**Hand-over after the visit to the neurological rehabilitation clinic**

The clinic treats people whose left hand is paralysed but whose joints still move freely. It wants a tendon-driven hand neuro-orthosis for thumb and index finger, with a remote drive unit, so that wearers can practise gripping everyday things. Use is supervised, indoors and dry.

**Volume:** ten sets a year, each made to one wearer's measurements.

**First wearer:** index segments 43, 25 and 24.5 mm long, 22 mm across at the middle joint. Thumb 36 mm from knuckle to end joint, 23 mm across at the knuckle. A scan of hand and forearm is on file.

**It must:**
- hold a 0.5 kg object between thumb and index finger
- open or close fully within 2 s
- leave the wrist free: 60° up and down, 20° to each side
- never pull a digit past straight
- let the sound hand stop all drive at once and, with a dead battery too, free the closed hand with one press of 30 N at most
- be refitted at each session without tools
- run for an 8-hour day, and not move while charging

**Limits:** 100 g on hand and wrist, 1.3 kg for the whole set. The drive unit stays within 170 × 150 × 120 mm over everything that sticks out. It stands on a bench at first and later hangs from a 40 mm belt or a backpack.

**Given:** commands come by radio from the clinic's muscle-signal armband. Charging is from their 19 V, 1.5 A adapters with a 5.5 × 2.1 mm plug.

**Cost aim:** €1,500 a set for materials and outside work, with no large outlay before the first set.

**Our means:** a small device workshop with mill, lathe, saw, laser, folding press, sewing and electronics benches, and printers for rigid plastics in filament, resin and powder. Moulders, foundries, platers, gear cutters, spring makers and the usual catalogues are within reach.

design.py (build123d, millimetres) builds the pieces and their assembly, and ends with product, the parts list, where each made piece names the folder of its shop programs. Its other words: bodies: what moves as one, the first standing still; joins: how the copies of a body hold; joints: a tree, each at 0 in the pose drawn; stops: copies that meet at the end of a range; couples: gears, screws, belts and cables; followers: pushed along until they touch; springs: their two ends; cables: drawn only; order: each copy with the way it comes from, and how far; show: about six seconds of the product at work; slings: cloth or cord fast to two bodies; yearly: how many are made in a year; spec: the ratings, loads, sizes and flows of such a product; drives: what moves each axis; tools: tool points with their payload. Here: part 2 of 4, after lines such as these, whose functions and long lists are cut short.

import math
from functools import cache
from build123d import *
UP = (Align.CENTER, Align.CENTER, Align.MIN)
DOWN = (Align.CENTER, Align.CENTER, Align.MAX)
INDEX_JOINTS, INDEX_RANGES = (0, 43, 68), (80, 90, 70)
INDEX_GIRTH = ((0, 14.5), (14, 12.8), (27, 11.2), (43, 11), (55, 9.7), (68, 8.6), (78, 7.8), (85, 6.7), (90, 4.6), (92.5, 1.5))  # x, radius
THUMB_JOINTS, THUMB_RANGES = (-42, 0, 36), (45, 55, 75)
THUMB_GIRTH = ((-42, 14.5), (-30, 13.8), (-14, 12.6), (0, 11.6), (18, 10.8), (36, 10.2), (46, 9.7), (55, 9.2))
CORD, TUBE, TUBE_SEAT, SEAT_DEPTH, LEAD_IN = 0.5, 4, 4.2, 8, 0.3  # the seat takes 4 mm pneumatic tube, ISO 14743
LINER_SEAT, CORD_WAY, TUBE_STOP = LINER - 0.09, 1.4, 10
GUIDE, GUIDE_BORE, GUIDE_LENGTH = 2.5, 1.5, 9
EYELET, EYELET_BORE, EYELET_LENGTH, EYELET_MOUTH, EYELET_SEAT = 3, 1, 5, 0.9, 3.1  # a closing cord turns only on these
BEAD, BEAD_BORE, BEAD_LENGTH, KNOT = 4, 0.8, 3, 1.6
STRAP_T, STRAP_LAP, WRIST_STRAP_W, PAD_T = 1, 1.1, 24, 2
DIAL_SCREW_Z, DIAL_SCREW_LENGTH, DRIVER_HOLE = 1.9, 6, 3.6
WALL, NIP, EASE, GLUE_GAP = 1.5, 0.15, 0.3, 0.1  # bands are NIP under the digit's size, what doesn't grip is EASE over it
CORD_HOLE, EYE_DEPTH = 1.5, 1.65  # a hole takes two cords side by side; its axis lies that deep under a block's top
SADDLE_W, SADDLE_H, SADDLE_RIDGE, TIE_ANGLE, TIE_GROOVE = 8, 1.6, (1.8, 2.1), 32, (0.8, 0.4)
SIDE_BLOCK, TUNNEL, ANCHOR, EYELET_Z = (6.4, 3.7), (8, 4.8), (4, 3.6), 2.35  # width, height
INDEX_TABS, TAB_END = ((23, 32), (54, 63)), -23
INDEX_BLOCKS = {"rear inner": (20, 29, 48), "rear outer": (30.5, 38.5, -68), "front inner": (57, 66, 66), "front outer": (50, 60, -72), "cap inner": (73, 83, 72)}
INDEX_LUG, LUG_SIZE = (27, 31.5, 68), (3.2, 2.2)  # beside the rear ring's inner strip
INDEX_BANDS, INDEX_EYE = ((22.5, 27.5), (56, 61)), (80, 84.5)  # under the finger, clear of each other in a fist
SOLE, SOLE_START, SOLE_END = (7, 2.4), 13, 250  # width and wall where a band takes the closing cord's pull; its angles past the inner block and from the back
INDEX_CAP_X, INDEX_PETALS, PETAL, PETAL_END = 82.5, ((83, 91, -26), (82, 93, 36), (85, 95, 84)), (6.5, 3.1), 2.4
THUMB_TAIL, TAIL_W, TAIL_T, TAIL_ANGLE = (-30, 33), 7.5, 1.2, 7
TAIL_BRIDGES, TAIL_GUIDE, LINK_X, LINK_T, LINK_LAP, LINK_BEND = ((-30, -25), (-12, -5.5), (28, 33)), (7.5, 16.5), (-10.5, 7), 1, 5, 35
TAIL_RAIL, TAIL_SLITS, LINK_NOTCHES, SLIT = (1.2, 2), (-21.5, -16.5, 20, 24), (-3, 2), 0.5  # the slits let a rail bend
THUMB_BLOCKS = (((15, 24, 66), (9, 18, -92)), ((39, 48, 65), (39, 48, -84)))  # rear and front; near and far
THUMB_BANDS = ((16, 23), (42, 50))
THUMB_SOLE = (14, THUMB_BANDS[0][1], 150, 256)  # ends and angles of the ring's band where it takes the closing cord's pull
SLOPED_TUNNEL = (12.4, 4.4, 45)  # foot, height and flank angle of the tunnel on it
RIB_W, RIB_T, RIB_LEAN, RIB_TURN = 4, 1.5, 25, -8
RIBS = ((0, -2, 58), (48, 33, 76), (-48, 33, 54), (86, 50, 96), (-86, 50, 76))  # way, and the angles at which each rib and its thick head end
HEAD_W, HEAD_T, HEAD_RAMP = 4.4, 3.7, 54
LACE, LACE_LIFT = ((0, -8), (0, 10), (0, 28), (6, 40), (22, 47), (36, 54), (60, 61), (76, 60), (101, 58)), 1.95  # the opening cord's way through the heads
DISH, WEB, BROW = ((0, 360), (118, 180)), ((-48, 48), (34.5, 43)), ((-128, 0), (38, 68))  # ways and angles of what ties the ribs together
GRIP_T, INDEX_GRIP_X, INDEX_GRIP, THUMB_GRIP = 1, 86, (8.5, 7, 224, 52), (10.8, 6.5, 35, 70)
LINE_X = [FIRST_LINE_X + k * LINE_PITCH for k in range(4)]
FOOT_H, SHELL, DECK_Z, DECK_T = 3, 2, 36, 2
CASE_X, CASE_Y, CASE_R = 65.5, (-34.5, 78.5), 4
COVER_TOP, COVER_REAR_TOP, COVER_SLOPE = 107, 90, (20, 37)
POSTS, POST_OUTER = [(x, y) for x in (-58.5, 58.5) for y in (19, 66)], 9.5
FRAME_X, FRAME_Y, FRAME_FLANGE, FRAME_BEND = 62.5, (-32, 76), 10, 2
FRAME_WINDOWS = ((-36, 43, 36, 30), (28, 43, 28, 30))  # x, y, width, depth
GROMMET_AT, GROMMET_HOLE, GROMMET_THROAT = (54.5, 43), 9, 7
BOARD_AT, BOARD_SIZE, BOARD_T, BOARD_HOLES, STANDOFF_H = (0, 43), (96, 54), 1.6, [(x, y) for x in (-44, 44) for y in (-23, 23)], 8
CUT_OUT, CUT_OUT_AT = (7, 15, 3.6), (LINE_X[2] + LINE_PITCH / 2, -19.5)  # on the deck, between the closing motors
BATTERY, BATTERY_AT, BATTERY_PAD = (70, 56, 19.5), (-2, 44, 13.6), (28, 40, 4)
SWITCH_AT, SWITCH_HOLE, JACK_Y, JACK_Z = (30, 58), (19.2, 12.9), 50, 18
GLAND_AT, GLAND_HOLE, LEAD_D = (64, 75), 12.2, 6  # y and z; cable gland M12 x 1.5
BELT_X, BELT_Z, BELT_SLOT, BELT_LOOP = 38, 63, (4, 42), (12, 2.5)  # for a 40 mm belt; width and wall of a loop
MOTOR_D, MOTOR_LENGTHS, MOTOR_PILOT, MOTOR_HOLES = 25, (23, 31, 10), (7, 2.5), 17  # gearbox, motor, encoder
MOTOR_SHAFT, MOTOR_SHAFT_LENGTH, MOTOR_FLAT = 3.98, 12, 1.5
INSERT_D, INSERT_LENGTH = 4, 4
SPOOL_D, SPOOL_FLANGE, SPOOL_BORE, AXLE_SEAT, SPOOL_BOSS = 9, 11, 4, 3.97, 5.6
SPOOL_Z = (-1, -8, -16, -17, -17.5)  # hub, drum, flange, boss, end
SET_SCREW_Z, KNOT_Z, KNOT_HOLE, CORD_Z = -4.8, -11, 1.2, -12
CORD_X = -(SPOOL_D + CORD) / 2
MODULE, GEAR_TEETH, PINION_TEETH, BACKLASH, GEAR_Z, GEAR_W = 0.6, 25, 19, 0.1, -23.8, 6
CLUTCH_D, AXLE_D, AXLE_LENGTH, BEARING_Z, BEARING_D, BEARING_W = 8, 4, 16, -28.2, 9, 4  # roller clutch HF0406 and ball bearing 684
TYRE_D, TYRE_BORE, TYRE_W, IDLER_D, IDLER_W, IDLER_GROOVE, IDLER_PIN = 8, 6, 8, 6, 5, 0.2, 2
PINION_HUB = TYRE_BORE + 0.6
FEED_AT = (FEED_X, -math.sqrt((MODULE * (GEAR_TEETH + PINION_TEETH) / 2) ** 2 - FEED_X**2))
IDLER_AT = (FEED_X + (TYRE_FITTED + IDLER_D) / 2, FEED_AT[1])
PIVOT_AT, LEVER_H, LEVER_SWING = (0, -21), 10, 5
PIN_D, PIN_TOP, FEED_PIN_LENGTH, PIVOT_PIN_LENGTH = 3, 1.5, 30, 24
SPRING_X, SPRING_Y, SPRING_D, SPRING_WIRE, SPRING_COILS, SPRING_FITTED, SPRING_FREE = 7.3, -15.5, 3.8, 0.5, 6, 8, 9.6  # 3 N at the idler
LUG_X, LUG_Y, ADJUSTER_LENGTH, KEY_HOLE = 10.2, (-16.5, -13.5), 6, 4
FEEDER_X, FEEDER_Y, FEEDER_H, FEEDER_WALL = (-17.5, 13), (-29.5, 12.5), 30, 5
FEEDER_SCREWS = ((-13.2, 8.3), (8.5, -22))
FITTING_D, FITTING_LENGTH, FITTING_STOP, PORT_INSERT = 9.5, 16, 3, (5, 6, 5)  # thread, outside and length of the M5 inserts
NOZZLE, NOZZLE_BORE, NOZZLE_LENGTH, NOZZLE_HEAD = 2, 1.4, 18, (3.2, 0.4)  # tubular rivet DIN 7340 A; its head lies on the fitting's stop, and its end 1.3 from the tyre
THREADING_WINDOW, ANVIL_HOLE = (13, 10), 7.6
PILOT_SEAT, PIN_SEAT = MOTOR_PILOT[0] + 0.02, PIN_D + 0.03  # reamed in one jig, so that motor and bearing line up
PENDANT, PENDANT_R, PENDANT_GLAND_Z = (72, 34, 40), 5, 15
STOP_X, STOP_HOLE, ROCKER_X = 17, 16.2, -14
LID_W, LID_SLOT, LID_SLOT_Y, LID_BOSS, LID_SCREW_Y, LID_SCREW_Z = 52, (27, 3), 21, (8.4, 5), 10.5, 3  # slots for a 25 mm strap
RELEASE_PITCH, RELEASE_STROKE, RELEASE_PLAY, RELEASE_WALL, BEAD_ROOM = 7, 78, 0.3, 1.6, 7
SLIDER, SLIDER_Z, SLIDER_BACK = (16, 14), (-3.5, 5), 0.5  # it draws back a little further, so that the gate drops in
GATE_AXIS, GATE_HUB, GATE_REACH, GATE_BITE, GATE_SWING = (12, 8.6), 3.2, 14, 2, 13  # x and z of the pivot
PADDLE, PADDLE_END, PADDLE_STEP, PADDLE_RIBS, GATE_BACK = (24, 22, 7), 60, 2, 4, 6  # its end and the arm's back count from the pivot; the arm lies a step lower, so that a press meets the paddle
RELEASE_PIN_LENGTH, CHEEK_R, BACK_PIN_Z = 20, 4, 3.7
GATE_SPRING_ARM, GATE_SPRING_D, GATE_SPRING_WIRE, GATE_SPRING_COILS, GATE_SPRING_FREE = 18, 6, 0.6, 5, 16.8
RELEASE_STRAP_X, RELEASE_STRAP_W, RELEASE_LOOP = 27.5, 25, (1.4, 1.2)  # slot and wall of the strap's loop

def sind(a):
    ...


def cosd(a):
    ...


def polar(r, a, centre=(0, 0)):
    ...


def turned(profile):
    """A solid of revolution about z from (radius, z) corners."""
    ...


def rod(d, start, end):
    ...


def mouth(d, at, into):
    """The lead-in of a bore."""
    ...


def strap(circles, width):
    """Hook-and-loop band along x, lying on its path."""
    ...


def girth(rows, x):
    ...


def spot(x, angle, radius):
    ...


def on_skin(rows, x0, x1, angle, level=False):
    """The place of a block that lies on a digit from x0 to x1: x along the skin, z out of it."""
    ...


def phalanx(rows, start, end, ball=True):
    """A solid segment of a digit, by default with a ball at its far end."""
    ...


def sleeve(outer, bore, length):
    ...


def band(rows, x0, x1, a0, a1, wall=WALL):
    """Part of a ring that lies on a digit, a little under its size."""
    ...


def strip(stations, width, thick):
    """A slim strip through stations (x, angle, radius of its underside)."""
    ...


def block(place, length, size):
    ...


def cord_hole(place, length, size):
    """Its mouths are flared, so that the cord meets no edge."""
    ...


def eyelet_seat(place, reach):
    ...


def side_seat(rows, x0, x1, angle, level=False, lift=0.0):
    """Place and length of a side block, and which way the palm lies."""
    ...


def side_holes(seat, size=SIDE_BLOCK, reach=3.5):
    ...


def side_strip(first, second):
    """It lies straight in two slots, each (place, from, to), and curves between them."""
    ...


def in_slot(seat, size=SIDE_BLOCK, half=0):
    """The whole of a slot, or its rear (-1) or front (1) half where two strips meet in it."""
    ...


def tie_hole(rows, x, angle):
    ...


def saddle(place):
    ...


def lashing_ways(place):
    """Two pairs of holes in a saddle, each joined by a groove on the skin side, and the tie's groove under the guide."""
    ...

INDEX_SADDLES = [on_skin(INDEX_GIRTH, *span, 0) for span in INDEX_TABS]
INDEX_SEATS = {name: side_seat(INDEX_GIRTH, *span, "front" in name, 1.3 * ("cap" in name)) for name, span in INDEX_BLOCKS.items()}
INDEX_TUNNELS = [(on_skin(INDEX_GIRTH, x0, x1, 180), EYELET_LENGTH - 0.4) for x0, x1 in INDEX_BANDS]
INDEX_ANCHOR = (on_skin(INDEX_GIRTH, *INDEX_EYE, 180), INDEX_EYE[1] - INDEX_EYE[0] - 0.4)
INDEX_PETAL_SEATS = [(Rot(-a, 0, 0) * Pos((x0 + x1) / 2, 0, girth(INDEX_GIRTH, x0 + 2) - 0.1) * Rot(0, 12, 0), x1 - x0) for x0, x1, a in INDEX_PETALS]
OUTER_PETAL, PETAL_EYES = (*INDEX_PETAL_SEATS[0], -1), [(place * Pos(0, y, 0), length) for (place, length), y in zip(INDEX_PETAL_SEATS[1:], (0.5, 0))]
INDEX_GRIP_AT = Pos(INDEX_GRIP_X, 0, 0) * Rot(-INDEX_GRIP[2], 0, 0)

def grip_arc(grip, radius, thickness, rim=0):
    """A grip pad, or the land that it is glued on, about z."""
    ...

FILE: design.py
def index_ring(k, name):
    """A tab reaches over the finger from the inner block, and a band passes under it to the outer block; a tie closes the gap."""
    rows, (x0, x1), (b0, b1), (o0, _, side) = INDEX_GIRTH, INDEX_TABS[k], INDEX_BANDS[k], INDEX_BLOCKS[f"{name} outer"]
    seats = [INDEX_SEATS[f"{name} {which}"] for which in ("inner", "outer")]
    with BuildPart() as part:
        add(band(rows, x0, x1, TAB_END, 62))
        add(band(rows, b0, b1, 52, 360 + side - 20 * (o0 > b1), WALL - 0.1))
        if o0 > b1:
            add(band(rows, b1 - 2, o0 + 5, 360 + side - 60, 360 + side - 5, WALL - 0.2))
        add(saddle(INDEX_SADDLES[k] * Pos(0, 0, 0.02)))
        add(block(INDEX_SADDLES[k] * Pos(0, -SADDLE_W / 2 - 0.1, 0.3), GUIDE_LENGTH - 0.4, SADDLE_RIDGE))  # a ridge along the free edge
        add([block(place, length, SIDE_BLOCK) for place, length, _ in seats])
        if name == "rear":
            add(block(on_skin(rows, *INDEX_LUG), INDEX_LUG[1] - INDEX_LUG[0], LUG_SIZE))
        # Under the finger the band is wider and thicker, and carries the eyelet's tunnel
        taper = [(x, girth(rows, x)) for x in (b0, b1)]
        add(band(taper, (b0 + b1 - SOLE[0]) / 2, (b0 + b1 + SOLE[0]) / 2, INDEX_BLOCKS[f"{name} inner"][2] + SOLE_START, SOLE_END, SOLE[1]))
        add(block(*INDEX_TUNNELS[k], TUNNEL))
        middle = (x0 + x1) / 2
        groove = band([(x, r + WALL - TIE_GROOVE[1]) for x, r in rows], middle - TIE_GROOVE[0] / 2, middle + TIE_GROOVE[0] / 2, 15, TIE_ANGLE - 4, 0.8)
        for hole in (eyelet_seat(INDEX_TUNNELS[k][0], 2), *side_holes(seats[0]), *side_holes(seats[1]), lashing_ways(INDEX_SADDLES[k]), tie_hole(rows, middle, TIE_ANGLE - 4), groove):
            add(hole, mode=Mode.SUBTRACT)
    return part.part


def make_index_rear_ring():
    return index_ring(0, "rear")


def make_index_front_ring():
    return index_ring(1, "front")


def make_index_cap():
    rows, tip, inner = INDEX_GIRTH, INDEX_GIRTH[-1][0], INDEX_SEATS["cap inner"]
    with BuildPart() as part:
        with BuildSketch():
            with BuildLine():
                inside = Spline(*[(x, girth(rows, x) - NIP) for x in (INDEX_CAP_X, 85, 90)], (tip + 1.5, 2))
                outside = Spline(*[(x, girth(rows, x) + WALL - NIP) for x in (INDEX_CAP_X, 85)], (91, 6.1), (tip + 2.8, 2.8))
                Line(inside @ 0, outside @ 0)
                Line(inside @ 1, outside @ 1)
            make_face()
        revolve(axis=Axis.X)
        for place, length in INDEX_PETAL_SEATS:
            add(block(place * Pos(0, 0, -2.5), length, (PETAL[0], PETAL[1] + 2.5)))
        # The middle petal has a round rear end
        place, length = INDEX_PETAL_SEATS[1]
        with BuildSketch(Plane(place * Pos(PETAL_END - length / 2, 0, 0.2))):
            with Locations((-PETAL_END, 0)):
                Rectangle(2 * PETAL_END, PETAL[0] + 0.2)
            Ellipse(PETAL_END - 0.1, PETAL[0] / 2 + 0.2, mode=Mode.SUBTRACT)
        extrude(amount=PETAL[1], both=True, mode=Mode.SUBTRACT)
        add(INDEX_GRIP_AT * grip_arc(INDEX_GRIP, INDEX_GRIP[0] - 3, 3, 0.2))  # land of the grip pad
        add(phalanx([(x, r - NIP - 0.2) for x, r in rows], INDEX_JOINTS[2], tip, ball=False), mode=Mode.SUBTRACT)
        # A slit between the petals opens into a window over the tip
        with BuildSketch(Plane((0, 0, 0), x_dir=(1, 0, 0), z_dir=spot(0, 12, 1))):
            Polygon((INDEX_CAP_X - 3, -1.2), (90, -0.4), (93.5, -2.4), (97, -2.4), (97, 2.4), (93.5, 2.4), (90, 0.4), (INDEX_CAP_X - 3, 1.2), align=None)
        extrude(amount=15, mode=Mode.SUBTRACT)
        # The inner block stands on a foot
        add(block(*inner[:2], SIDE_BLOCK))
        add(block(on_skin(rows, INDEX_CAP_X - 4, INDEX_CAP_X + 2, INDEX_BLOCKS["cap inner"][2]) * Pos(0, 0, EASE), 6, (SIDE_BLOCK[0] - 0.4, 1.8)))
        # The closing cord is knotted in this eye
        add(block(*INDEX_ANCHOR, ANCHOR))
        add(cord_hole(*INDEX_ANCHOR, ANCHOR), mode=Mode.SUBTRACT)
        for hole in (*side_holes(inner, reach=0.3), *side_holes(OUTER_PETAL, PETAL, 1), *[cord_hole(*eye_seat, PETAL) for eye_seat in PETAL_EYES]):
            add(hole, mode=Mode.SUBTRACT)
    return part.part


def make_grip_pad():
    return grip_arc(INDEX_GRIP, INDEX_GRIP[0], GRIP_T)


def make_index_rear_strip(side):
    return side_strip(in_slot(INDEX_SEATS[f"rear {side}"]), in_slot(INDEX_SEATS[f"front {side}"], half=-1))


def make_index_front_strip(side):
    return side_strip(in_slot(INDEX_SEATS[f"front {side}"], half=1), in_slot(INDEX_SEATS["cap inner"]) if side == "inner" else in_slot(OUTER_PETAL, PETAL))


def on_tail(x0, x1):
    return on_skin(THUMB_GIRTH, x0, x1, TAIL_ANGLE) * Pos(0, 0, EASE + 0.2), x1 - x0


THUMB_SADDLE, TAIL_SEATS, TAIL_BRIDGE = on_tail(*TAIL_GUIDE)[0], [on_tail(*span) for span in TAIL_BRIDGES], (TAIL_W - 0.4, 3.8)
LINK_AT, LINK_LENGTH = on_skin(THUMB_GIRTH, *LINK_X, TAIL_ANGLE) * Pos(0, 0, 0.2), LINK_X[1] - LINK_X[0]
THUMB_SEATS = [[side_seat(THUMB_GIRTH, *span, True) for span in pair] for pair in THUMB_BLOCKS]
THUMB_TUNNEL, THUMB_ANCHOR = ((on_skin(THUMB_GIRTH, x0, x1, 180), length) for (x0, x1), length in zip(THUMB_BANDS, (EYELET_LENGTH - 0.4, 6)))
THUMB_TIE_AT = (sum(TAIL_GUIDE) / 2, TAIL_ANGLE - TIE_ANGLE - 10)
DOME_X, DOME_R = THUMB_GIRTH[-1]
RIB_FAN = Pos(DOME_X, 0, 0) * Rot(-RIB_TURN, 0, 0) * Rot(0, -RIB_LEAN, 0)


def on_dome(way, angle, lift):
    """A place over the thumb's dome, or over the cone behind it."""
    ray = Plane(RIB_FAN * Rot(0, 0, way) * Rot(0, angle, 0))
    out, taper = Vector(max(ray.z_dir.X, 0), ray.z_dir.Y, ray.z_dir.Z), girth(THUMB_GIRTH, DOME_X - 1) - DOME_R
    return ray.origin + ray.z_dir * (DOME_R + lift) / (out.length + taper * min(ray.z_dir.X, 0))


LACE_PATH = Edge.make_spline([on_dome(*at, LACE_LIFT) for at in LACE])
THUMB_GRIP_AT = RIB_FAN * Rot(0, 0, RIBS[1][0]) * Rot(0, 180 - THUMB_GRIP[2], 0) * Rot(0, 0, 90)


def make_thumb_link():
    with BuildPart() as part:
        with BuildSketch():
            RectangleRounded(LINK_LENGTH, TAIL_W, 0.5)
            with Locations(*[(x - sum(LINK_X) / 2, side * TAIL_W / 2) for x in LINK_NOTCHES for side in (-1, 1)]):
                Circle(2 * SLIT, mode=Mode.SUBTRACT)
        extrude(amount=LINK_T)
    return part.part


def link_room():
    return LINK_AT * Solid.make_box(LINK_LENGTH + 0.4, 2 * TAIL_W, 4, Plane((-LINK_LENGTH / 2 - 0.2, -TAIL_W, LINK_T + GLUE_GAP - 4)))


def tail_strip(x0, x1):
    return strip([(x, TAIL_ANGLE, girth(THUMB_GIRTH, x) + EASE) for x in (x0, (x0 + x1) / 2, x1)], TAIL_W, TAIL_T)


def tail_rails(x0, x1):
    """A rail on each edge of the tail, parted by slits."""
    stops = [x0, *[x + s * SLIT / 2 for x in TAIL_SLITS if x0 < x < x1 for s in (-1, 1)], x1]
    return [Rot(-TAIL_ANGLE, 0, 0) * Pos(0, side * (TAIL_W / 2 - 1), 0) * strip([(x, 0, girth(THUMB_GIRTH, x) + 0.7) for x in ends], *TAIL_RAIL)
            for ends in zip(stops[::2], stops[1::2]) for side in (-1, 1)]


def make_thumb_tail():
    with BuildPart() as part:
        # It lies behind the knuckle and carries the opening cord through two bridges, between two rails
        add(tail_strip(THUMB_TAIL[0] + 0.2, LINK_X[0] - 0.4))
        add(tail_rails(THUMB_TAIL[0] + 2, -8))
        for place, length in TAIL_SEATS[:2]:
            add(block(place, length, TAIL_BRIDGE))
            add(cord_hole(place, length, TAIL_BRIDGE), mode=Mode.SUBTRACT)
        add(link_room(), mode=Mode.SUBTRACT)
    return part.part


def make_thumb_ring():
    rows, (near, far) = THUMB_GIRTH, THUMB_BLOCKS[0]
    with BuildPart() as part:
        # The tail's front part, with the lap for the link, the saddle and the third bridge
        add(tail_strip(TAIL_GUIDE[0] + 0.5, THUMB_TAIL[1] - 0.2))
        add(block(*on_tail(LINK_X[1] - LINK_LAP, TAIL_GUIDE[0] + 0.8), (TAIL_W - 0.2, SADDLE_H + 0.1)))
        add(saddle(THUMB_SADDLE))
        add(block(*TAIL_SEATS[2], TAIL_BRIDGE))
        add(tail_rails(TAIL_GUIDE[1] + 0.2, TAIL_BRIDGES[2][0] + 1))
        # A band runs from the tail round the far side and under the thumb to the near block; a tie closes the gap
        add(band(rows, *THUMB_BANDS[0], near[2], 360 + far[2] + 9))
        add(band([(x, r + 0.25) for x, r in rows], far[0] + 0.5, far[1] + 1.5, far[2] + 5, TAIL_ANGLE - 12, WALL - 0.3))
        add([block(place, length, SIDE_BLOCK) for place, length, _ in THUMB_SEATS[0]])
        # Under the thumb the band is wider and thicker, and carries the eyelet's tunnel
        add(band(rows, *THUMB_SOLE, SOLE[1]))
        with BuildSketch(Plane(THUMB_TUNNEL[0] * Plane.YZ.location)), Locations((0, TUNNEL[1])):
            Trapezoid(*SLOPED_TUNNEL, align=(Align.CENTER, Align.MAX))
        extrude(amount=THUMB_TUNNEL[1] / 2, both=True)
        for hole in (cord_hole(*TAIL_SEATS[2], TAIL_BRIDGE), eyelet_seat(THUMB_TUNNEL[0], 4), *side_holes(THUMB_SEATS[0][0], reach=2), *side_holes(THUMB_SEATS[0][1], reach=6),
                     lashing_ways(THUMB_SADDLE), tie_hole(rows, *THUMB_TIE_AT), link_room()):
            add(hole, mode=Mode.SUBTRACT)
    return part.part


def zone(ways, angles):
    """The room between two ways and two angles, about the middle of the dome."""
    corners = [90 - angles[0] - (angles[1] - angles[0]) * k / 3 for k in range(4)]
    with BuildPart() as part:
        with BuildSketch(Plane.XZ.rotated((0, 0, ways[0]))):
            Polygon(polar(6, corners[0]), polar(6, corners[-1]), *[polar(2 * DOME_R, a) for a in corners[::-1]], align=None)
        revolve(axis=Axis.Z, revolution_arc=ways[1] - ways[0])
    return part.part


def dome(lift):
    return Rot(20, 0, 0) * phalanx([(x, r + lift) for x, r in THUMB_GIRTH], THUMB_JOINTS[2], DOME_X)


def cage():
    """Five ribs that spring from a dish under the pad, reach round the tip and end in thick heads over the nail."""
    reach = 2 * DOME_R
    with BuildPart() as bars:
        # A brow on the far side takes the cord's sideways pull from the middle rib down to the band
        add([zone(*room) for room in (DISH, BROW)])
        for way, short, _ in RIBS:
            with BuildSketch(Plane.XZ.rotated((0, 0, way))):
                Polygon(*[polar(reach, a) for a in (-65, -20, 25, 85 - short)], polar(6, 85 - short), polar(6.5, 10), polar(6, -65), align=None)
            extrude(amount=RIB_W / 2, both=True)
    with BuildPart() as heads:
        add(zone(*WEB))
        for way, short, step in RIBS:
            with BuildSketch(Plane.XZ.rotated((0, 0, way))):
                with BuildLine():
                    ramp = ThreePointArc(*[polar(DOME_R + lift, 90 - step - f * HEAD_RAMP) for f, lift in ((-0.2, HEAD_T + 0.8), (0.5, HEAD_T - 1.2), (1, RIB_T - 0.5))])
                    Polyline(ramp @ 1, polar(4, 90 - step - HEAD_RAMP), polar(4, 90 - short), polar(reach, 90 - short), polar(reach, 105 - step), ramp @ 0)
                make_face()
            extrude(amount=HEAD_W / 2, both=True)
    with BuildPart() as part:
        add([(RIB_FAN * bars.part) & dome(RIB_T), (RIB_FAN * heads.part) & dome(HEAD_T)])
        add(dome(EASE), mode=Mode.SUBTRACT)
        # The cord runs along the middle rib and back through the near ones in one smooth horseshoe, so it pulls each along its length
        with BuildSketch(Plane(LACE_PATH @ 0, z_dir=LACE_PATH % 0)):
            Circle(CORD_HOLE / 2)
        sweep(path=LACE_PATH, mode=Mode.SUBTRACT)
    return part.part


def make_thumb_cap():
    with BuildPart() as part:
        add(band(THUMB_GIRTH, *THUMB_BANDS[1], THUMB_BLOCKS[1][0][2], 360 + THUMB_BLOCKS[1][1][2]))
        add(cage())
        for seat in THUMB_SEATS[1]:
            add(block(*seat[:2], SIDE_BLOCK))
            add(side_holes(seat, reach=0.6), mode=Mode.SUBTRACT)
        # Land of the grip pad, and the eye that the closing cord is knotted in
        add(THUMB_GRIP_AT * grip_arc(THUMB_GRIP, THUMB_GRIP[0] - 1.15, 1.15, 0.2))
        add(block(*THUMB_ANCHOR, ANCHOR))
        add(cord_hole(*THUMB_ANCHOR, ANCHOR), mode=Mode.SUBTRACT)
    return part.part


def make_thumb_grip_pad():
    return grip_arc(THUMB_GRIP, THUMB_GRIP[0], GRIP_T)


def make_thumb_strip(side):
    return side_strip(*[in_slot(pair[side]) for pair in THUMB_SEATS])


# ======== Standard parts
def hex_socket(across, top, depth):
    with BuildPart() as part:
        with BuildSketch(Plane.XY.offset(top)):
            RegularPolygon(across / 2, 6, major_radius=False)
        extrude(amount=-depth)
    return part.part


def shank(d, length):
    return ((0, -length), (0.38 * d, -length), (d / 2, 0.12 * d - length), (d / 2, 0))


def make_button_screw(length):
    """ISO 7380 M3"""
    return turned((*shank(3, length), (2.85, 0), (2.85, 0.25), (2.6, 0.66), (2, 1.25), (1.15, 1.65), (0, 1.65))) - hex_socket(2, 1.65, 1)


def make_case_screw():
    """ISO 4762 M3 x 12"""
    return turned((*shank(3, 12), (2.75, 0), (2.75, 2.7), (2.5, 3), (0, 3))) - hex_socket(2.5, 3, 1.65)


def make_set_screw(d, length):
    """ISO 4026"""
    return turned((*shank(d, length), (0, 0))) - hex_socket(d / 2, 0, 0.39 * length)


def make_dial_screw():
    """Pan head for plastics, 2.2 x 6, with a blunt end"""
    with BuildPart() as part:
        add(turned((*shank(2.2, DIAL_SCREW_LENGTH), (2.1, 0), (2.1, 1.06), (1.4, 1.83), (0, 1.83))))
        with Locations((0, 0, 1.83)), PolarLocations(0, 2, 0, 180):
            Box(2.2, 0.5, 1, align=DOWN, mode=Mode.SUBTRACT)
    return part.part


def make_dowel(d, length):
    """A pin; its knurl, if it has one, is not drawn"""
    return turned(((0, 0), (0.4 * d, 0), (d / 2, 0.1 * d), (d / 2, length - 0.1 * d), (0.4 * d, length), (0, length)))


def make_insert(d=3, outer=INSERT_D, length=INSERT_LENGTH):
    return turned(((d / 2, 0), (outer / 2, 0), (outer / 2, -length), (d / 2, -length)))


def make_bearing_outer():
    """684: 4 x 9 x 4"""
    return turned(((3.7, 0), (4.5, 0), (4.5, 4), (3.7, 4), (3.7, 3.7), (2.85, 3.7), (2.85, 0.3), (3.7, 0.3)))


def make_foot():
    return turned(((0, 0), (5, 0), (4.2, -FOOT_H), (0, -FOOT_H)))


def make_grommet():
    neck = GROMMET_HOLE / 2
    return turned(((3, -1.5), (6, -1.5), (6, 0), (neck, 0), (neck, DECK_T), (6, DECK_T), (6, DECK_T + 1.5), (3, DECK_T + 1.5)))


def make_fitting():
    """Push-in fitting for 4 mm tube, M5"""
    r, top, bore = FITTING_D / 2, FITTING_LENGTH, NOZZLE / 2 + 0.03
    return turned(((bore, -4), (2.5, -4), (2.5, 0), (r, 0), (r, top - 3), (3.2, top - 3), (3.2, top - 1.2), (4.5, top - 1.2), (4.5, top), (2.1, top), (2.1, FITTING_STOP), (bore, FITTING_STOP)))


def make_nozzle():
    """Tubular rivet DIN 7340 A 2 x 0.3 x 18"""
    (head, thick), r, bore = NOZZLE_HEAD, NOZZLE / 2, NOZZLE_BORE / 2
    return turned(((bore, -NOZZLE_LENGTH), (r, -NOZZLE_LENGTH), (r, 0), (head / 2, 0), (head / 2, thick), (bore + 0.3, thick), (bore, 0)))


def make_gearmotor():
    """25 mm gearmotor: face on z = 0, two M3 holes at 17 mm, encoder on its tail."""
    gearbox, can, encoder = MOTOR_LENGTHS
    with BuildPart() as part:
        Cylinder(MOTOR_D / 2, gearbox, align=UP)
        Cylinder(MOTOR_D / 2 - 0.4, gearbox + can, align=UP)
        Cylinder(MOTOR_PILOT[0] / 2, MOTOR_PILOT[1], align=DOWN)
        Cylinder(7, gearbox + can + encoder, align=UP)
        with Locations((0, 0, gearbox + can + 2)):
            Cylinder(MOTOR_D / 2 - 0.4, 1.6, align=UP)
            with Locations((0, 10.5, 1.6)):
                Box(14, 6, 5, align=UP)
        with GridLocations(MOTOR_HOLES, 0, 2, 1):
            Cylinder(1.5, 5, align=UP, mode=Mode.SUBTRACT)
        Cylinder(MOTOR_SHAFT / 2 + 0.02, 12, mode=Mode.SUBTRACT)
    return part.part


def make_motor_shaft():
    with BuildPart() as part:
        with Locations((0, 0, 6)):
            Cylinder(MOTOR_SHAFT / 2, MOTOR_SHAFT_LENGTH + 6, align=DOWN)
        with Locations((MOTOR_FLAT + 1, 0, -MOTOR_SHAFT_LENGTH)):
            Box(2, 5, 8, align=UP, mode=Mode.SUBTRACT)
    return part.part


def make_battery():
    with BuildPart() as part:
        Box(*BATTERY, align=UP)
        fillet(part.edges().filter_by(Axis.X), 8)
    return part.part


def make_stop_button():
    """Latching mushroom button for a 16 mm hole; panel face on z = 0."""
    return turned(((0, -28), (7.5, -28), (7.5, -12), (8, -12), (8, 0), (10.5, 0), (10.5, 4), (6, 4), (6, 9), (15, 11), (15, 15), (12, 18), (6, 19.5), (0, 19.5)))


def make_panel_nut(d, across, height):
    with BuildPart() as part:
        with BuildSketch():
            RegularPolygon(across / 2, 6, major_radius=False)
        extrude(amount=height)
        add(turned(((d / 2, 0), (across / 2, 0), (0.58 * across, 0.8), (0.58 * across, height - 0.8), (across / 2, height), (d / 2, height))), mode=Mode.INTERSECT)
    return part.part


def make_switch():
    with BuildPart() as part:
        Box(21, 15, 2, align=UP)
        Box(19, 12.7, 11, align=DOWN)
        with Locations((-3.5, 0, -11), (3.5, 0, -11)):
            Box(0.8, 4.8, 6.1, align=DOWN)
        with BuildSketch(Plane.XZ):
            Polygon((-7.85, 2), (8.3, 2), (8.3, 3.08), (-8.1, 5.09), (-8.3, 2.12), align=None)
        extrude(amount=5, both=True)
    return part.part


def make_grip_rocker():
    """Centre-off rocker with three tabs and a snap arm at each end; panel face on z = 0."""
    arm = ((7.5, -10), (7.5, -9), (8.7, -9), (9.2, -SHELL - 0.1), (10.1, -SHELL - 0.1), (9.4, -10))
    with BuildPart() as part:
        Box(21, 15, 2, align=UP)
        Box(16, 12.7, 11, align=DOWN)
        with Locations((0, 0, -11)), GridLocations(5, 0, 3, 1):
            Box(0.8, 4.8, 6.1, align=DOWN)
        with BuildSketch(Plane.XZ):
            Polygon((-8.3, 2), (8.3, 2), (8.3, 4.5), (0, 3.5), (-8.3, 4.5), align=None)
            Polygon(*arm[::-1], align=None)
            mirror(about=Plane.YZ)
        extrude(amount=5, both=True)
    return part.part


def make_gland():
    """Cable gland M12 x 1.5; panel face on z = 0."""
    bore = LEAD_D / 2
    with BuildPart() as part:
        add(turned(((bore, -8), (6, -8), (6, 5.5), (8.35, 5.5), (8.35, 16), (7.95, 17.1), (6, 22), (bore, 22))))
        with BuildSketch():
            RegularPolygon(7.5, 6, major_radius=False)
            Circle(bore, mode=Mode.SUBTRACT)
        extrude(amount=3.5)
    return part.part


def make_lid_screw():
    """Tapping screw 2.9 x 9.5 with a pan head"""
    with BuildPart() as part:
        add(turned(((0, -9.5), (0.3, -9.5), (1.45, -7.2), (1.45, 0), (2.75, 0), (2.75, 1.4), (1.8, 2.4), (0, 2.4))))
        with Locations((0, 0, 2.4)), PolarLocations(0, 2, 0, 180):
            Box(2.9, 0.6, 1.4, align=DOWN, mode=Mode.SUBTRACT)
    return part.part


def make_cut_out():
    with BuildPart() as part:
        Box(*CUT_OUT, align=UP)
        fillet(part.edges().filter_by(Axis.Y), 1)
    return part.part


def make_jack():
    return turned(((0, -13), (3.25, -13), (3.25, -8), (4, -8), (4, 0), (5, 0), (5, 2), (2.85, 2), (2.85, -7), (1, -7), (1, 1), (0, 1)))


# ======== Spool and feeder of one line
def make_spool():
    hub, drum, flange, boss, end = SPOOL_Z
    rim, bore, seat = SPOOL_FLANGE / 2, SPOOL_BORE / 2, AXLE_SEAT / 2
    with BuildPart() as part:
        add(turned(((bore + 0.3, hub), (rim - 0.3, hub), (rim, hub - 0.3), (rim, drum), (SPOOL_D / 2, drum), (SPOOL_D / 2, flange), (rim, flange), (rim, boss),
                    (SPOOL_BOSS / 2, boss), (SPOOL_BOSS / 2, end), (seat + 0.3, end), (seat, end + 0.3), (seat, KNOT_Z), (bore, KNOT_Z), (bore, hub - 0.3))))
        add(rod(3, (0, 0, SET_SCREW_Z), (rim + 1, 0, SET_SCREW_Z)), mode=Mode.SUBTRACT)  # M3
        add(rod(KNOT_HOLE, (-rim, 0, KNOT_Z), (rim, 0, KNOT_Z)), mode=Mode.SUBTRACT)
    return part.part

def gear_outline(teeth):
    """Involute teeth, 20 degrees, with a tooth on +x."""
    pitch = MODULE * teeth / 2
    base, tip, root = pitch * cosd(20), pitch + MODULE, pitch - 1.25 * MODULE
    unwound = lambda r: math.degrees(math.tan(math.acos(base / r)) - math.acos(base / r))
    half = lambda r: 90 / teeth - math.degrees(BACKLASH / 2 / pitch) + unwound(pitch) - unwound(r)
    radii = (base, (base + tip) / 2, tip)
    with BuildSketch() as outline:
        with BuildLine():
            for k in range(teeth):
                a, b = 360 * k / teeth, 360 * (k + 1) / teeth
                ThreePointArc(*[polar(r, a - half(r)) for r in radii])
                Line(polar(tip, a - half(tip)), polar(tip, a + half(tip)))
                ThreePointArc(*[polar(r, a + half(r)) for r in radii])
                Polyline(polar(base, a + half(base)), polar(root, a + half(base) + 1), polar(root, b - half(base) - 1), polar(base, b - half(base)))
        make_face()
    return outline.sketch


GEAR_BORE, PINION_BORE, PINION_H = CLUTCH_D - 0.03, PIN_D + 0.08, -GEAR_Z - 0.3
TYRE_SHOULDER, TYRE_Z = TYRE_D - 0.5, CORD_Z - TYRE_W / 2
IDLER_BORE, PRESSED = IDLER_PIN + 0.08, 0.04


def make_feed_gear():
    with BuildPart() as part:
        extrude(gear_outline(GEAR_TEETH), amount=GEAR_W)
        Hole(GEAR_BORE / 2)
        add([mouth(GEAR_BORE, (0, 0, 0), (0, 0, 1)), mouth(GEAR_BORE, (0, 0, GEAR_W), (0, 0, -1))], mode=Mode.SUBTRACT)
    return part.part


def make_feed_pinion():
    with BuildPart() as part:
        extrude(gear_outline(PINION_TEETH), amount=GEAR_W)
        Cylinder(TYRE_SHOULDER / 2, TYRE_Z - GEAR_Z, align=UP)
        add(turned(((0, 0), (PINION_HUB / 2, 0), (PINION_HUB / 2, PINION_H - 0.5), (PINION_HUB / 2 - 0.5, PINION_H), (0, PINION_H))))
        Hole(PINION_BORE / 2)
        add([mouth(PINION_BORE, (0, 0, 0), (0, 0, 1)), mouth(PINION_BORE, (0, 0, PINION_H), (0, 0, -1))], mode=Mode.SUBTRACT)
    return part.part


def make_feed_tyre():
    return sleeve(TYRE_D, TYRE_BORE, TYRE_W)


IDLER_TRACK = 2


def make_idler():
    rim, floor, (low, high) = IDLER_D / 2, IDLER_D / 2 - IDLER_GROOVE, ((IDLER_W + s * IDLER_TRACK) / 2 for s in (-1, 1))
    return turned(((IDLER_BORE / 2, 0), (rim, 0), (rim, low), (floor, low), (floor, high), (rim, high), (rim, IDLER_W), (IDLER_BORE / 2, IDLER_W)))


LEVER_Z, LEVER_BORE, SPRING_SEAT = CORD_Z - LEVER_H / 2, PIN_D + 0.08, SPRING_D + 0.4


def make_idler_lever():
    with BuildPart() as part:
        with BuildSketch(Plane.XY.offset(LEVER_Z)):
            SlotCenterPoint(((PIVOT_AT[0] + IDLER_AT[0]) / 2, (PIVOT_AT[1] + IDLER_AT[1]) / 2), IDLER_AT, 5)
            # The spring pushes this lug from the front, where its screw can be reached
            Polygon((0, LUG_Y[0]), (LUG_X, LUG_Y[0]), (LUG_X, LUG_Y[1]), (0, LUG_Y[1]), align=None)
        extrude(amount=LEVER_H)
        with Locations((*PIVOT_AT, LEVER_Z)):
            Cylinder(3, -LEVER_Z - 0.3, align=UP)
        with Locations((*IDLER_AT, CORD_Z)):
            Box(12, IDLER_D + 1, IDLER_W + 0.6, mode=Mode.SUBTRACT)
        with Locations(PIVOT_AT):
            Hole(LEVER_BORE / 2, 40)
        with Locations(IDLER_AT):
            Hole((IDLER_PIN - PRESSED) / 2, 40)
        add(mouth(IDLER_PIN, (*IDLER_AT, LEVER_Z + LEVER_H), (0, 0, -1)), mode=Mode.SUBTRACT)
        add(rod(SPRING_SEAT, (SPRING_X, SPRING_Y, CORD_Z), (SPRING_X, LUG_Y[0] - 1, CORD_Z)), mode=Mode.SUBTRACT)
        add(rod(NOZZLE + 1.2, (CORD_X, PIVOT_AT[1], CORD_Z), (CORD_X, IDLER_AT[1], CORD_Z)), mode=Mode.SUBTRACT)  # room of the nozzle
    return part.part


def make_idler_spring():
    return sleeve(SPRING_D, SPRING_D - 2 * SPRING_WIRE, SPRING_FITTED)


LEVER_STOP_X = IDLER_AT[0] + IDLER_D / 2 + (IDLER_AT[1] - PIVOT_AT[1]) * sind(LEVER_SWING)
LEVER_ROOM_X, BEARING_SEAT = 3.5, BEARING_D - 0.03


def make_feeder_housing():
    (x0, x1), (y0, y1), floor = FEEDER_X, FEEDER_Y, BEARING_Z + BEARING_W
    with BuildPart() as part:
        with BuildSketch() as outline:
            Polygon((x0, y1), (x0, -17), (-10, y0), (x1, y0), (x1, 4), (4.5, y1), align=None)
            fillet(outline.vertices(), 3)
        extrude(amount=-FEEDER_H)
        with Locations((0, y0, -FEEDER_H)):
            Box(40, 22, FEEDER_H - PIVOT_PIN_LENGTH, align=UP, mode=Mode.SUBTRACT)
        # Rooms of the two gears
        with BuildSketch():
            Circle(MODULE * (GEAR_TEETH + 4) / 2)
            with Locations(FEED_AT):
                Circle(MODULE * (PINION_TEETH + 3.5) / 2)
        extrude(amount=floor, mode=Mode.SUBTRACT)
        with Locations((*FEED_AT, floor)):
            Cylinder(2.8, GEAR_Z - floor - 0.1, align=UP)
        # Room of the lever, with the wall that stops its idler
        with BuildSketch():
            wall, front, rear = y0 + FEEDER_WALL, LUG_Y[0] - 1.3, LUG_Y[1] + 0.8
            Polygon((-8.5, -5), (-8.5, wall), (LEVER_ROOM_X - 1.5, wall), (LEVER_ROOM_X, wall + 1.5), (LEVER_ROOM_X, front), (LUG_X + 1.1, front), (LUG_X + 1.1, rear),
                    (LEVER_STOP_X + 1, rear), (LEVER_STOP_X, rear + 1), (LEVER_STOP_X, -5), align=None)
        extrude(amount=LEVER_Z - 0.2, mode=Mode.SUBTRACT)
        # Room for the heads of the motor's screws
        with GridLocations(MOTOR_HOLES, 0, 2, 1):
            Cylinder(3.4, 2.2, align=DOWN, mode=Mode.SUBTRACT)
        # The bearing is shut in between this shoulder and the spool, so it stays even if its seat creeps
        Cylinder(BEARING_SEAT / 2, -BEARING_Z, align=DOWN, mode=Mode.SUBTRACT)
        Hole(ANVIL_HOLE / 2)  # an anvil backs the inner ring through it while the axle is pressed in
        # Each pin stands on the floor of its hole, and its top runs into the frame
        for at, length in ((FEED_AT, FEED_PIN_LENGTH), (PIVOT_AT, PIVOT_PIN_LENGTH)):
            with Locations(at):
                Hole((PIN_D - PRESSED) / 2, length - PIN_TOP)
        seats = ((BEARING_SEAT, (0, 0, floor)), (PIN_D, (*FEED_AT, GEAR_Z - 0.1)), (PIN_D, (*PIVOT_AT, LEVER_Z - 0.2)))
        add([mouth(d, at, (0, 0, -1)) for d, at in seats], mode=Mode.SUBTRACT)
        with Locations(*FEEDER_SCREWS):
            Cylinder(INSERT_D / 2, INSERT_LENGTH + 2, align=DOWN, mode=Mode.SUBTRACT)
        # A new cord is pushed in through the nozzle with the idler's screw backed off, and is knotted to the spool through this window
        with BuildSketch(Plane.XZ), Locations((CORD_X / 3, CORD_Z)):
            RectangleRounded(*THREADING_WINDOW, 2)
        extrude(amount=-y1, mode=Mode.SUBTRACT)
        # The spool's set screw and its driver pass this notch over the window, with the feeder on the frame
        with BuildSketch(Plane.XZ):
            SlotCenterPoint((0, (SET_SCREW_Z + CORD_Z) / 2), (0, SET_SCREW_Z), KEY_HOLE)
        extrude(amount=-y1, mode=Mode.SUBTRACT)
        # M5 inserts for the fitting and for the screw that sets the idler's force
        _, seat, length = PORT_INSERT
        add(rod(seat, (CORD_X, y0, CORD_Z), (CORD_X, y0 + FEEDER_WALL + 1, CORD_Z)), mode=Mode.SUBTRACT)
        add(rod(seat, (SPRING_X, y0, CORD_Z), (SPRING_X, y0 + length + 1.2, CORD_Z)), mode=Mode.SUBTRACT)
        add(rod(SPRING_SEAT + 0.6, (SPRING_X, y0, CORD_Z), (SPRING_X, SPRING_Y, CORD_Z)), mode=Mode.SUBTRACT)
    return part.part


# ======== Frame and case of the drive unit
STANDOFF_D = 4.2
STANDOFFS = [(BOARD_AT[0] + x, BOARD_AT[1] + y) for x, y in BOARD_HOLES]
REAMED_HOLES = [(x, 0, PILOT_SEAT) for x in LINE_X] + [(x + u, v, PIN_SEAT) for x in LINE_X for u, v in (FEED_AT, PIVOT_AT)] + [(x, y, STANDOFF_D) for x, y in STANDOFFS]
CUT_HOLES = ([(x + s * MOTOR_HOLES / 2, 0, 3.4) for x in LINE_X for s in (-1, 1)] + [(x + u, v, 3.4) for x in LINE_X for u, v in FEEDER_SCREWS]
             + [(x, y, 3.4) for x, y in POSTS] + [(*GROMMET_AT, GROMMET_HOLE)])
WINDOW_R = 4


def make_drive_frame():
    (y0, y1), t = FRAME_Y, DECK_T
    with BuildPart() as part:
        with BuildSketch(Plane.YZ) as section:
            Polygon((y0, FRAME_FLANGE), (y0, 0), (y1, 0), (y1, FRAME_FLANGE), (y1 - t, FRAME_FLANGE), (y1 - t, t), (y0 + t, t), (y0 + t, FRAME_FLANGE), align=None)
            fillet(section.vertices().group_by(Axis.Y)[1], FRAME_BEND)
            fillet(section.vertices().group_by(Axis.Y)[0], FRAME_BEND + t)
        extrude(amount=FRAME_X, both=True)
        with BuildSketch():
            for x, y, d in CUT_HOLES + REAMED_HOLES:
                with Locations((x, y)):
                    Circle(d / 2)
            for x, y, width, depth in FRAME_WINDOWS:
                with Locations((x, y)):
                    RectangleRounded(width, depth, WINDOW_R)
            # The grommet slides in from the edge with the leads of battery and charging socket in it
            with Locations(GROMMET_AT):
                Rectangle(FRAME_X, GROMMET_THROAT, align=(Align.MIN, Align.CENTER))
        extrude(amount=t, mode=Mode.SUBTRACT)
    return part.part


def case_outline(inset):
    with BuildSketch() as outline:
        with Locations((0, sum(CASE_Y) / 2)):
            RectangleRounded(2 * (CASE_X - inset), CASE_Y[1] - CASE_Y[0] - 2 * inset, CASE_R - inset)
    return outline.sketch


CASE_SCREW_Z, FITTING_SLOT = DECK_Z - 6, FITTING_D + 1.5


def make_drive_tray():
    floor, (bx, by, bz) = FOOT_H + SHELL, BATTERY_AT
    with BuildPart() as part:
        extrude(Pos(0, 0, FOOT_H) * case_outline(0), amount=DECK_Z - FOOT_H)
        chamfer(part.edges().group_by(Axis.Z)[0], 1)
        extrude(Pos(0, 0, floor) * case_outline(SHELL), amount=DECK_Z, mode=Mode.SUBTRACT)
        with Locations(*[(x, y, floor) for x, y in POSTS]):
            Cylinder(POST_OUTER / 2, DECK_Z - floor, align=UP)
        with Locations(*[(math.copysign(CASE_X - 3, x), y, floor) for x, y in POSTS]):
            Box(4, 3, DECK_Z - floor, align=UP)
        with Locations(*POSTS):
            Cylinder(3.2, CASE_SCREW_Z, align=UP, mode=Mode.SUBTRACT)
            Cylinder(1.7, DECK_Z, align=UP, mode=Mode.SUBTRACT)
        # Cradle of the battery: two rails under it, and a fence on each side
        with Locations((bx, by, floor)):
            with GridLocations(40, 0, 2, 1):
                Box(SHELL, BATTERY[1] + 0.6 + 2 * SHELL, bz - floor, align=UP)
            with GridLocations(40, BATTERY[1] + 0.6 + SHELL, 2, 2):
                Box(12, SHELL, bz - floor + 14, align=UP)
            with GridLocations(BATTERY[0] + 0.6 + SHELL, 30, 2, 2):
                Box(SHELL, 10, bz - floor + 10, align=UP)
        # The fittings lie in open slots, so that the deck lifts out with its tubes on; a key reaches each idler's screw from outside
        with BuildSketch(Plane.XZ.offset(-CASE_Y[0])):
            with Locations(*[(x + CORD_X, DECK_Z) for x in LINE_X]):
                SlotCenterToCenter(-2 * CORD_Z, FITTING_SLOT, rotation=90)
            with Locations(*[(x + SPRING_X, DECK_Z + CORD_Z) for x in LINE_X]):
                Circle(KEY_HOLE / 2)
        extrude(amount=-SHELL - 1, mode=Mode.SUBTRACT)
        add(rod(8.3, (CASE_X - SHELL - 0.1, JACK_Y, JACK_Z), (CASE_X + 1, JACK_Y, JACK_Z)), mode=Mode.SUBTRACT)
    return part.part


def cover_body(inset):
    (y0, y1), (s0, s1), lean = CASE_Y, COVER_SLOPE, inset * math.tan(math.pi / 8)
    with BuildPart() as part:
        with BuildSketch(Plane.YZ) as side:
            Polygon((y0 + inset, DECK_Z), (y1 - inset, DECK_Z), (y1 - inset, COVER_REAR_TOP - inset), (s1 - lean, COVER_REAR_TOP - inset),
                    (s0 - lean, COVER_TOP - inset), (y0 + inset, COVER_TOP - inset), align=None)
            fillet([v for v in side.vertices() if abs(v.X - (s0 + s1) / 2) < 12], 10)
        extrude(amount=CASE_X - inset, both=True)
        fillet(part.edges().filter_by(Axis.Z), CASE_R - inset)
        if not inset:
            chamfer([e for e in part.edges() if e.center().Z > COVER_REAR_TOP - 1 and not (abs(e.center().X) < 1 and y0 + 5 < e.center().Y < y1 - 5)], 1.5)
    return part.part


def make_drive_cover():
    with BuildPart() as part:
        add(cover_body(0))
        add(cover_body(SHELL), mode=Mode.SUBTRACT)
        # Four tongues close the slots over the fittings
        with Locations(*[(x + CORD_X, CASE_Y[0] + SHELL / 2, DECK_Z) for x in LINE_X]):
            Box(FITTING_SLOT - 0.8, SHELL, -CORD_Z - FITTING_SLOT / 2, align=DOWN)
        # Bosses of the four inserts, which clamp the frame on the tray
        with Locations(*[(x, y, DECK_Z + DECK_T) for x, y in POSTS]):
            Cylinder(POST_OUTER / 2 - 0.5, 12, align=UP)
        with Locations(*[(math.copysign(CASE_X - 3.5, x), y, DECK_Z + DECK_T) for x, y in POSTS]):
            Box(5, 6, 12, align=UP)
        with Locations(*[(x, y, DECK_Z + DECK_T) for x, y in POSTS]):
            Cylinder(INSERT_D / 2, INSERT_LENGTH + 2, align=UP, mode=Mode.SUBTRACT)
        with BuildSketch(Plane.XY.offset(COVER_REAR_TOP)), Locations(SWITCH_AT):
            Rectangle(*SWITCH_HOLE)
        extrude(amount=-SHELL - 1, mode=Mode.SUBTRACT)
        add(rod(GLAND_HOLE, (CASE_X - SHELL - 1, *GLAND_AT), (CASE_X + 1, *GLAND_AT)), mode=Mode.SUBTRACT)
        # Two loops hang the unit on a belt or on a backpack's frame, with its vents free
        width, wall = BELT_LOOP
        for x in (-BELT_X, BELT_X):
            with BuildSketch(Plane.YZ.offset(x)), Locations((CASE_Y[1], BELT_Z)):
                RectangleRounded(2 * (BELT_SLOT[0] + wall), BELT_SLOT[1] + 2 * wall, wall + 1)
                RectangleRounded(2 * BELT_SLOT[0], BELT_SLOT[1], 1, mode=Mode.SUBTRACT)
                Rectangle(CASE_X, CASE_X, align=(Align.MAX, Align.CENTER), mode=Mode.SUBTRACT)
            extrude(amount=width / 2, both=True)
        # Vents beside the motors and the drivers
        with BuildSketch(Plane.YZ):
            with Locations((-4, 80)), GridLocations(6, 0, 6, 1):
                SlotOverall(26, 2.5, rotation=90)
            with Locations((43, 60)), GridLocations(6, 0, 5, 1):
                SlotOverall(18, 2.5, rotation=90)
        extrude(amount=CASE_X + 1, both=True, mode=Mode.SUBTRACT)
    return part.part


def make_battery_pad():
    with BuildPart() as part:
        with BuildSketch():
            RectangleRounded(*BATTERY_PAD[:2], 3)
        extrude(amount=BATTERY_PAD[2])
    return part.part


BOARD_R, BOARD_HOLE = 2, 3.2


def make_board():
    with BuildPart() as part:
        with BuildSketch():
            RectangleRounded(*BOARD_SIZE, BOARD_R)
            with Locations(*BOARD_HOLES):
                Circle(BOARD_HOLE / 2, mode=Mode.SUBTRACT)
        extrude(amount=BOARD_T)
    return part.part


# ======== Pendant and release
LID_SCREWS = [(0, s * LID_SCREW_Y) for s in (-1, 1)]


def pendant_outline(inset):
    with BuildSketch() as outline:
        RectangleRounded(PENDANT[0] - 2 * inset, PENDANT[1] - 2 * inset, PENDANT_R - inset)
    return outline.sketch


def make_pendant_case():
    (length, width, top), boss = PENDANT, LID_BOSS[1]
    with BuildPart() as part:
        extrude(Pos(0, 0, SHELL) * pendant_outline(0), amount=top - SHELL)
        chamfer(part.edges().group_by(Axis.Z)[-1], 1)
        extrude(pendant_outline(SHELL), amount=top - SHELL, mode=Mode.SUBTRACT)
        for x, y in LID_SCREWS:
            with Locations((x, y, boss)):
                Cylinder(3.5, 12, align=UP)
                with Locations((0, math.copysign(width / 2 - 1 - LID_SCREW_Y, y) / 2)):
                    Box(4, width / 2 - 1 - LID_SCREW_Y, 12, align=UP)
                Cylinder(1.2, 10, align=UP, mode=Mode.SUBTRACT)
        with BuildSketch(Plane.XY.offset(top)):
            with Locations((STOP_X, 0)):
                Circle(STOP_HOLE / 2)
            with Locations((ROCKER_X, 0)):
                Rectangle(*SWITCH_HOLE)
        extrude(amount=-SHELL - 1, mode=Mode.SUBTRACT)
        add(rod(GLAND_HOLE, (-length / 2 - 1, 0, PENDANT_GLAND_Z), (-length / 2 + SHELL + 1, 0, PENDANT_GLAND_Z)), mode=Mode.SUBTRACT)
    return part.part


def make_pendant_lid():
    with BuildPart() as part:
        with BuildSketch():
            RectangleRounded(PENDANT[0], LID_W, PENDANT_R)
            with GridLocations(0, 2 * LID_SLOT_Y, 1, 2):
                SlotOverall(*LID_SLOT, mode=Mode.SUBTRACT)
        extrude(amount=SHELL)
        # A rim locates the case, and two cups take the screws' heads
        with BuildSketch(Plane.XY.offset(SHELL)):
            add(pendant_outline(SHELL + 0.3))
            add(pendant_outline(SHELL + 1.8), mode=Mode.SUBTRACT)
        extrude(amount=1.5)
        with Locations(*LID_SCREWS):
            Cylinder(LID_BOSS[0] / 2, LID_BOSS[1], align=UP)
            Cylinder(3, LID_SCREW_Z, align=UP, mode=Mode.SUBTRACT)
            Cylinder(1.6, LID_BOSS[1], align=UP, mode=Mode.SUBTRACT)
    return part.part


# Each closing tube is parted here: its end from the hand is glued into the body, and its end from the drive into a captive slider, which
# the gate holds back. A press on the paddle, toward the arm, lifts the gate; the cords' own pull then runs the slider forward, and they go
# slack by more than their whole stroke, without power. That takes 26 N at the paddle's inner edge with 2 x 84 N in the cords. Drawing the tubes back sets it again.
RELEASE_LINES = {"thumb": -RELEASE_PITCH / 2, "index": RELEASE_PITCH / 2}
TUNNEL_W, TUNNEL_Z = SLIDER[1] + 2 * RELEASE_PLAY, (SLIDER_Z[0] - RELEASE_PLAY, SLIDER_Z[1] + RELEASE_PLAY)
RELEASE_FLOOR, RELEASE_ROOF = TUNNEL_Z[0] - RELEASE_WALL, TUNNEL_Z[1] + RELEASE_WALL
BACK_PIN, BEAD_STOP = (-SLIDER[0] - SLIDER_BACK - PIN_D / 2, BACK_PIN_Z), RELEASE_STROKE + BEAD_ROOM
RELEASE_REAR, RELEASE_SHOULDER = BACK_PIN[0] - CHEEK_R, BEAD_STOP + 2
RELEASE_FRONT, RELEASE_PINS, RELEASE_PIN_SEAT = RELEASE_SHOULDER + SEAT_DEPTH, (BACK_PIN, GATE_AXIS), PIN_D - PRESSED
PADDLE_Z = GATE_AXIS[1] + (RELEASE_ROOF - GATE_AXIS[1] + PADDLE_END * sind(GATE_SWING)) / cosd(GATE_SWING)  # pressed, its end lands on the roof
GATE_SPRING_X, GATE_SPRING_FITTED, GATE_SPIGOT = GATE_AXIS[0] + GATE_SPRING_ARM, PADDLE_Z - RELEASE_ROOF, (GATE_SPRING_D / 2 - GATE_SPRING_WIRE - 0.3, 2)


def across(at, length):
    """The two ends of a pin that lies across the release at (x, z)."""
    return [(at[0], side * length / 2, at[1]) for side in (-1, 1)]


def make_release_body():
    (slot, wall), window = RELEASE_LOOP, RELEASE_PITCH + BEAD + 1
    with BuildPart() as part:
        with BuildSketch(Plane.YZ.offset(RELEASE_REAR)), Locations((0, RELEASE_FLOOR)):
            RectangleRounded(TUNNEL_W + 2 * RELEASE_WALL, RELEASE_ROOF - RELEASE_FLOOR, 1.5, align=(Align.CENTER, Align.MIN))
        extrude(amount=RELEASE_FRONT - RELEASE_REAR)
        # Cheeks of the two pins, and the loop that the strap runs through, under the gate
        with BuildSketch(Plane.XZ):
            with Locations(BACK_PIN):
                Circle(CHEEK_R - 0.5)
            with Locations((GATE_AXIS[0], GATE_AXIS[1] / 2)):
                SlotCenterToCenter(GATE_AXIS[1], 2 * CHEEK_R, rotation=90)
            with Locations((RELEASE_STRAP_X + RELEASE_STRAP_W / 2, RELEASE_FLOOR)):
                RectangleRounded(RELEASE_STRAP_W + 6, 2 * (slot + wall), 2)
        extrude(amount=RELEASE_PIN_LENGTH / 2, both=True)
        with Locations((RELEASE_STRAP_X + RELEASE_STRAP_W / 2, 0, RELEASE_FLOOR)):
            Box(RELEASE_STRAP_W + 1, RELEASE_PIN_LENGTH, slot, align=DOWN, mode=Mode.SUBTRACT)
        # The slider's tunnel ends on a shoulder; beyond it the beads land on the front wall, under a window through which they are knotted
        with BuildSketch(Plane.YZ.offset(RELEASE_REAR)), Locations((0, TUNNEL_Z[0])):
            Rectangle(TUNNEL_W, TUNNEL_Z[1] - TUNNEL_Z[0], align=(Align.CENTER, Align.MIN))
        extrude(amount=RELEASE_STROKE - RELEASE_REAR, mode=Mode.SUBTRACT)
        with Locations((BEAD_STOP, 0, -BEAD / 2 - 0.5)):
            Box(BEAD_STOP - GATE_AXIS[0] - PADDLE_END - 3, window, 2 * RELEASE_ROOF, align=(Align.MAX, Align.CENTER, Align.MIN), mode=Mode.SUBTRACT)
        # Window of the gate, and spigot of its spring
        with Locations((GATE_AXIS[0] - GATE_REACH - 0.5, 0, 0)):
            Box(GATE_REACH + CHEEK_R + 1.5, TUNNEL_W, 2 * GATE_AXIS[1], align=(Align.MIN, Align.CENTER, Align.MIN), mode=Mode.SUBTRACT)
        with Locations((GATE_SPRING_X, 0, RELEASE_ROOF)):
            Cylinder(*GATE_SPIGOT, align=UP)
        add([rod(RELEASE_PIN_SEAT, *across(at, RELEASE_PIN_LENGTH)) for at in RELEASE_PINS], mode=Mode.SUBTRACT)
        add([mouth(PIN_D, across(at, RELEASE_PIN_LENGTH)[0], (0, 1, 0)) for at in RELEASE_PINS], mode=Mode.SUBTRACT)
        for y in RELEASE_LINES.values():
            add([rod(d, (start, y, 0), (RELEASE_FRONT, y, 0)) for d, start in ((CORD_WAY, BEAD_STOP), (TUBE_SEAT, RELEASE_SHOULDER))], mode=Mode.SUBTRACT)
            add([mouth(TUBE_SEAT, (RELEASE_FRONT, y, 0), (-1, 0, 0)), mouth(CORD_WAY, (BEAD_STOP, y, 0), (1, 0, 0))], mode=Mode.SUBTRACT)
    return part.part


def make_release_slider():
    (length, width), (low, high) = SLIDER, SLIDER_Z
    with BuildPart() as part:
        with Locations((-length / 2, 0, low)):
            Box(length, width, high - low, align=UP)
        chamfer(part.edges(), 0.4)
        # The face that the gate bears on is curved about the gate's pivot, so the load neither lifts nor jams it
        with BuildSketch(Plane.XZ):
            with Locations(GATE_AXIS):
                Circle(GATE_REACH + 0.05)
            with Locations((0, high - GATE_BITE - RELEASE_PLAY)):
                Rectangle(length, length, align=(Align.CENTER, Align.MIN), mode=Mode.INTERSECT)
        extrude(amount=width, both=True, mode=Mode.SUBTRACT)
        for y in RELEASE_LINES.values():
            add([rod(d, (-length, y, 0), (end, y, 0)) for d, end in ((TUBE_SEAT, SEAT_DEPTH - length), (CORD_WAY, 0))], mode=Mode.SUBTRACT)
            add([mouth(TUBE_SEAT, (-length, y, 0), (1, 0, 0)), mouth(CORD_WAY, (0, y, 0), (-1, 0, 0))], mode=Mode.SUBTRACT)
    return part.part


def make_release_gate():
    (x, z), (length, width, thick) = GATE_AXIS, PADDLE
    high, low = (180 + math.degrees(math.asin((z - level) / GATE_REACH)) for level in (RELEASE_ROOF, SLIDER_Z[1] - GATE_BITE))
    knee, neck, lip = x + GATE_SPRING_ARM - GATE_SPRING_D, x + PADDLE_END - length + 4, x - GATE_REACH - 4.5
    with BuildPart() as part:
        # A pawl behind the pivot, with a lip that rests on the roof, and an arm that rises to the paddle before it
        with BuildSketch(Plane.XZ):
            with BuildLine():
                face = CenterArc(GATE_AXIS, GATE_REACH, high, low - high)
                Polyline(face @ 1, polar(GATE_HUB - 0.1, -80, GATE_AXIS), (knee, PADDLE_Z), (neck, PADDLE_Z), (neck, PADDLE_Z + thick - PADDLE_STEP), (knee - 2, PADDLE_Z + thick - PADDLE_STEP),
                         polar(GATE_BACK, 110, GATE_AXIS), (lip, RELEASE_ROOF + 2), (lip, RELEASE_ROOF), face @ 0)
            make_face()
            with Locations(GATE_AXIS):
                Circle(GATE_HUB)
        extrude(amount=SLIDER[1] / 2, both=True)
        with BuildSketch(Plane.XY.offset(PADDLE_Z)), Locations((x + PADDLE_END - length / 2, 0)):
            RectangleRounded(length, width, 4)
        extrude(amount=thick)
        with BuildSketch(Plane.XY.offset(PADDLE_Z + thick)), Locations((x + PADDLE_END - length / 2, 0)), GridLocations(length / (PADDLE_RIBS + 1), 0, PADDLE_RIBS, 1):
            SlotOverall(width - 6, 1.6, rotation=90)
        extrude(amount=0.6)
        with Locations((GATE_SPRING_X, 0, PADDLE_Z)):
            Cylinder(*GATE_SPIGOT, align=DOWN)
        add(rod(LEVER_BORE, *across(GATE_AXIS, SLIDER[1])), mode=Mode.SUBTRACT)
    return part.part


def make_release_spring():
    return sleeve(GATE_SPRING_D, GATE_SPRING_D - 2 * GATE_SPRING_WIRE, GATE_SPRING_FITTED)


def release_strap_path():
    level, bench, sag, fold, near, far = RELEASE_FLOOR - STRAP_T / 2, RELEASE_FLOOR - sum(RELEASE_LOOP) + STRAP_T / 2, 10, 1.6, -26, -120
    return [(35, level, 0), (-12, level - sag, sag), (near + 2, bench + sag, -sag), (far, bench + fold, -fold), (near, bench + 3 * fold, fold), (far, bench + 4 * fold, 0)]


def make_release_strap():
    return strap(release_strap_path(), RELEASE_STRAP_W)


# ======== Places
def point(place, x=0, y=0, z=0):
    return (place * Pos(x, y, z)).position


def way(place, x=0, y=0, z=0):
    return point(place, x, y, z) - place.position


def along(start, toward):
    return Plane(start, z_dir=toward).location


FLIP, FORWARD = Rot(180, 0, 0), Rot(90, 0, 0)
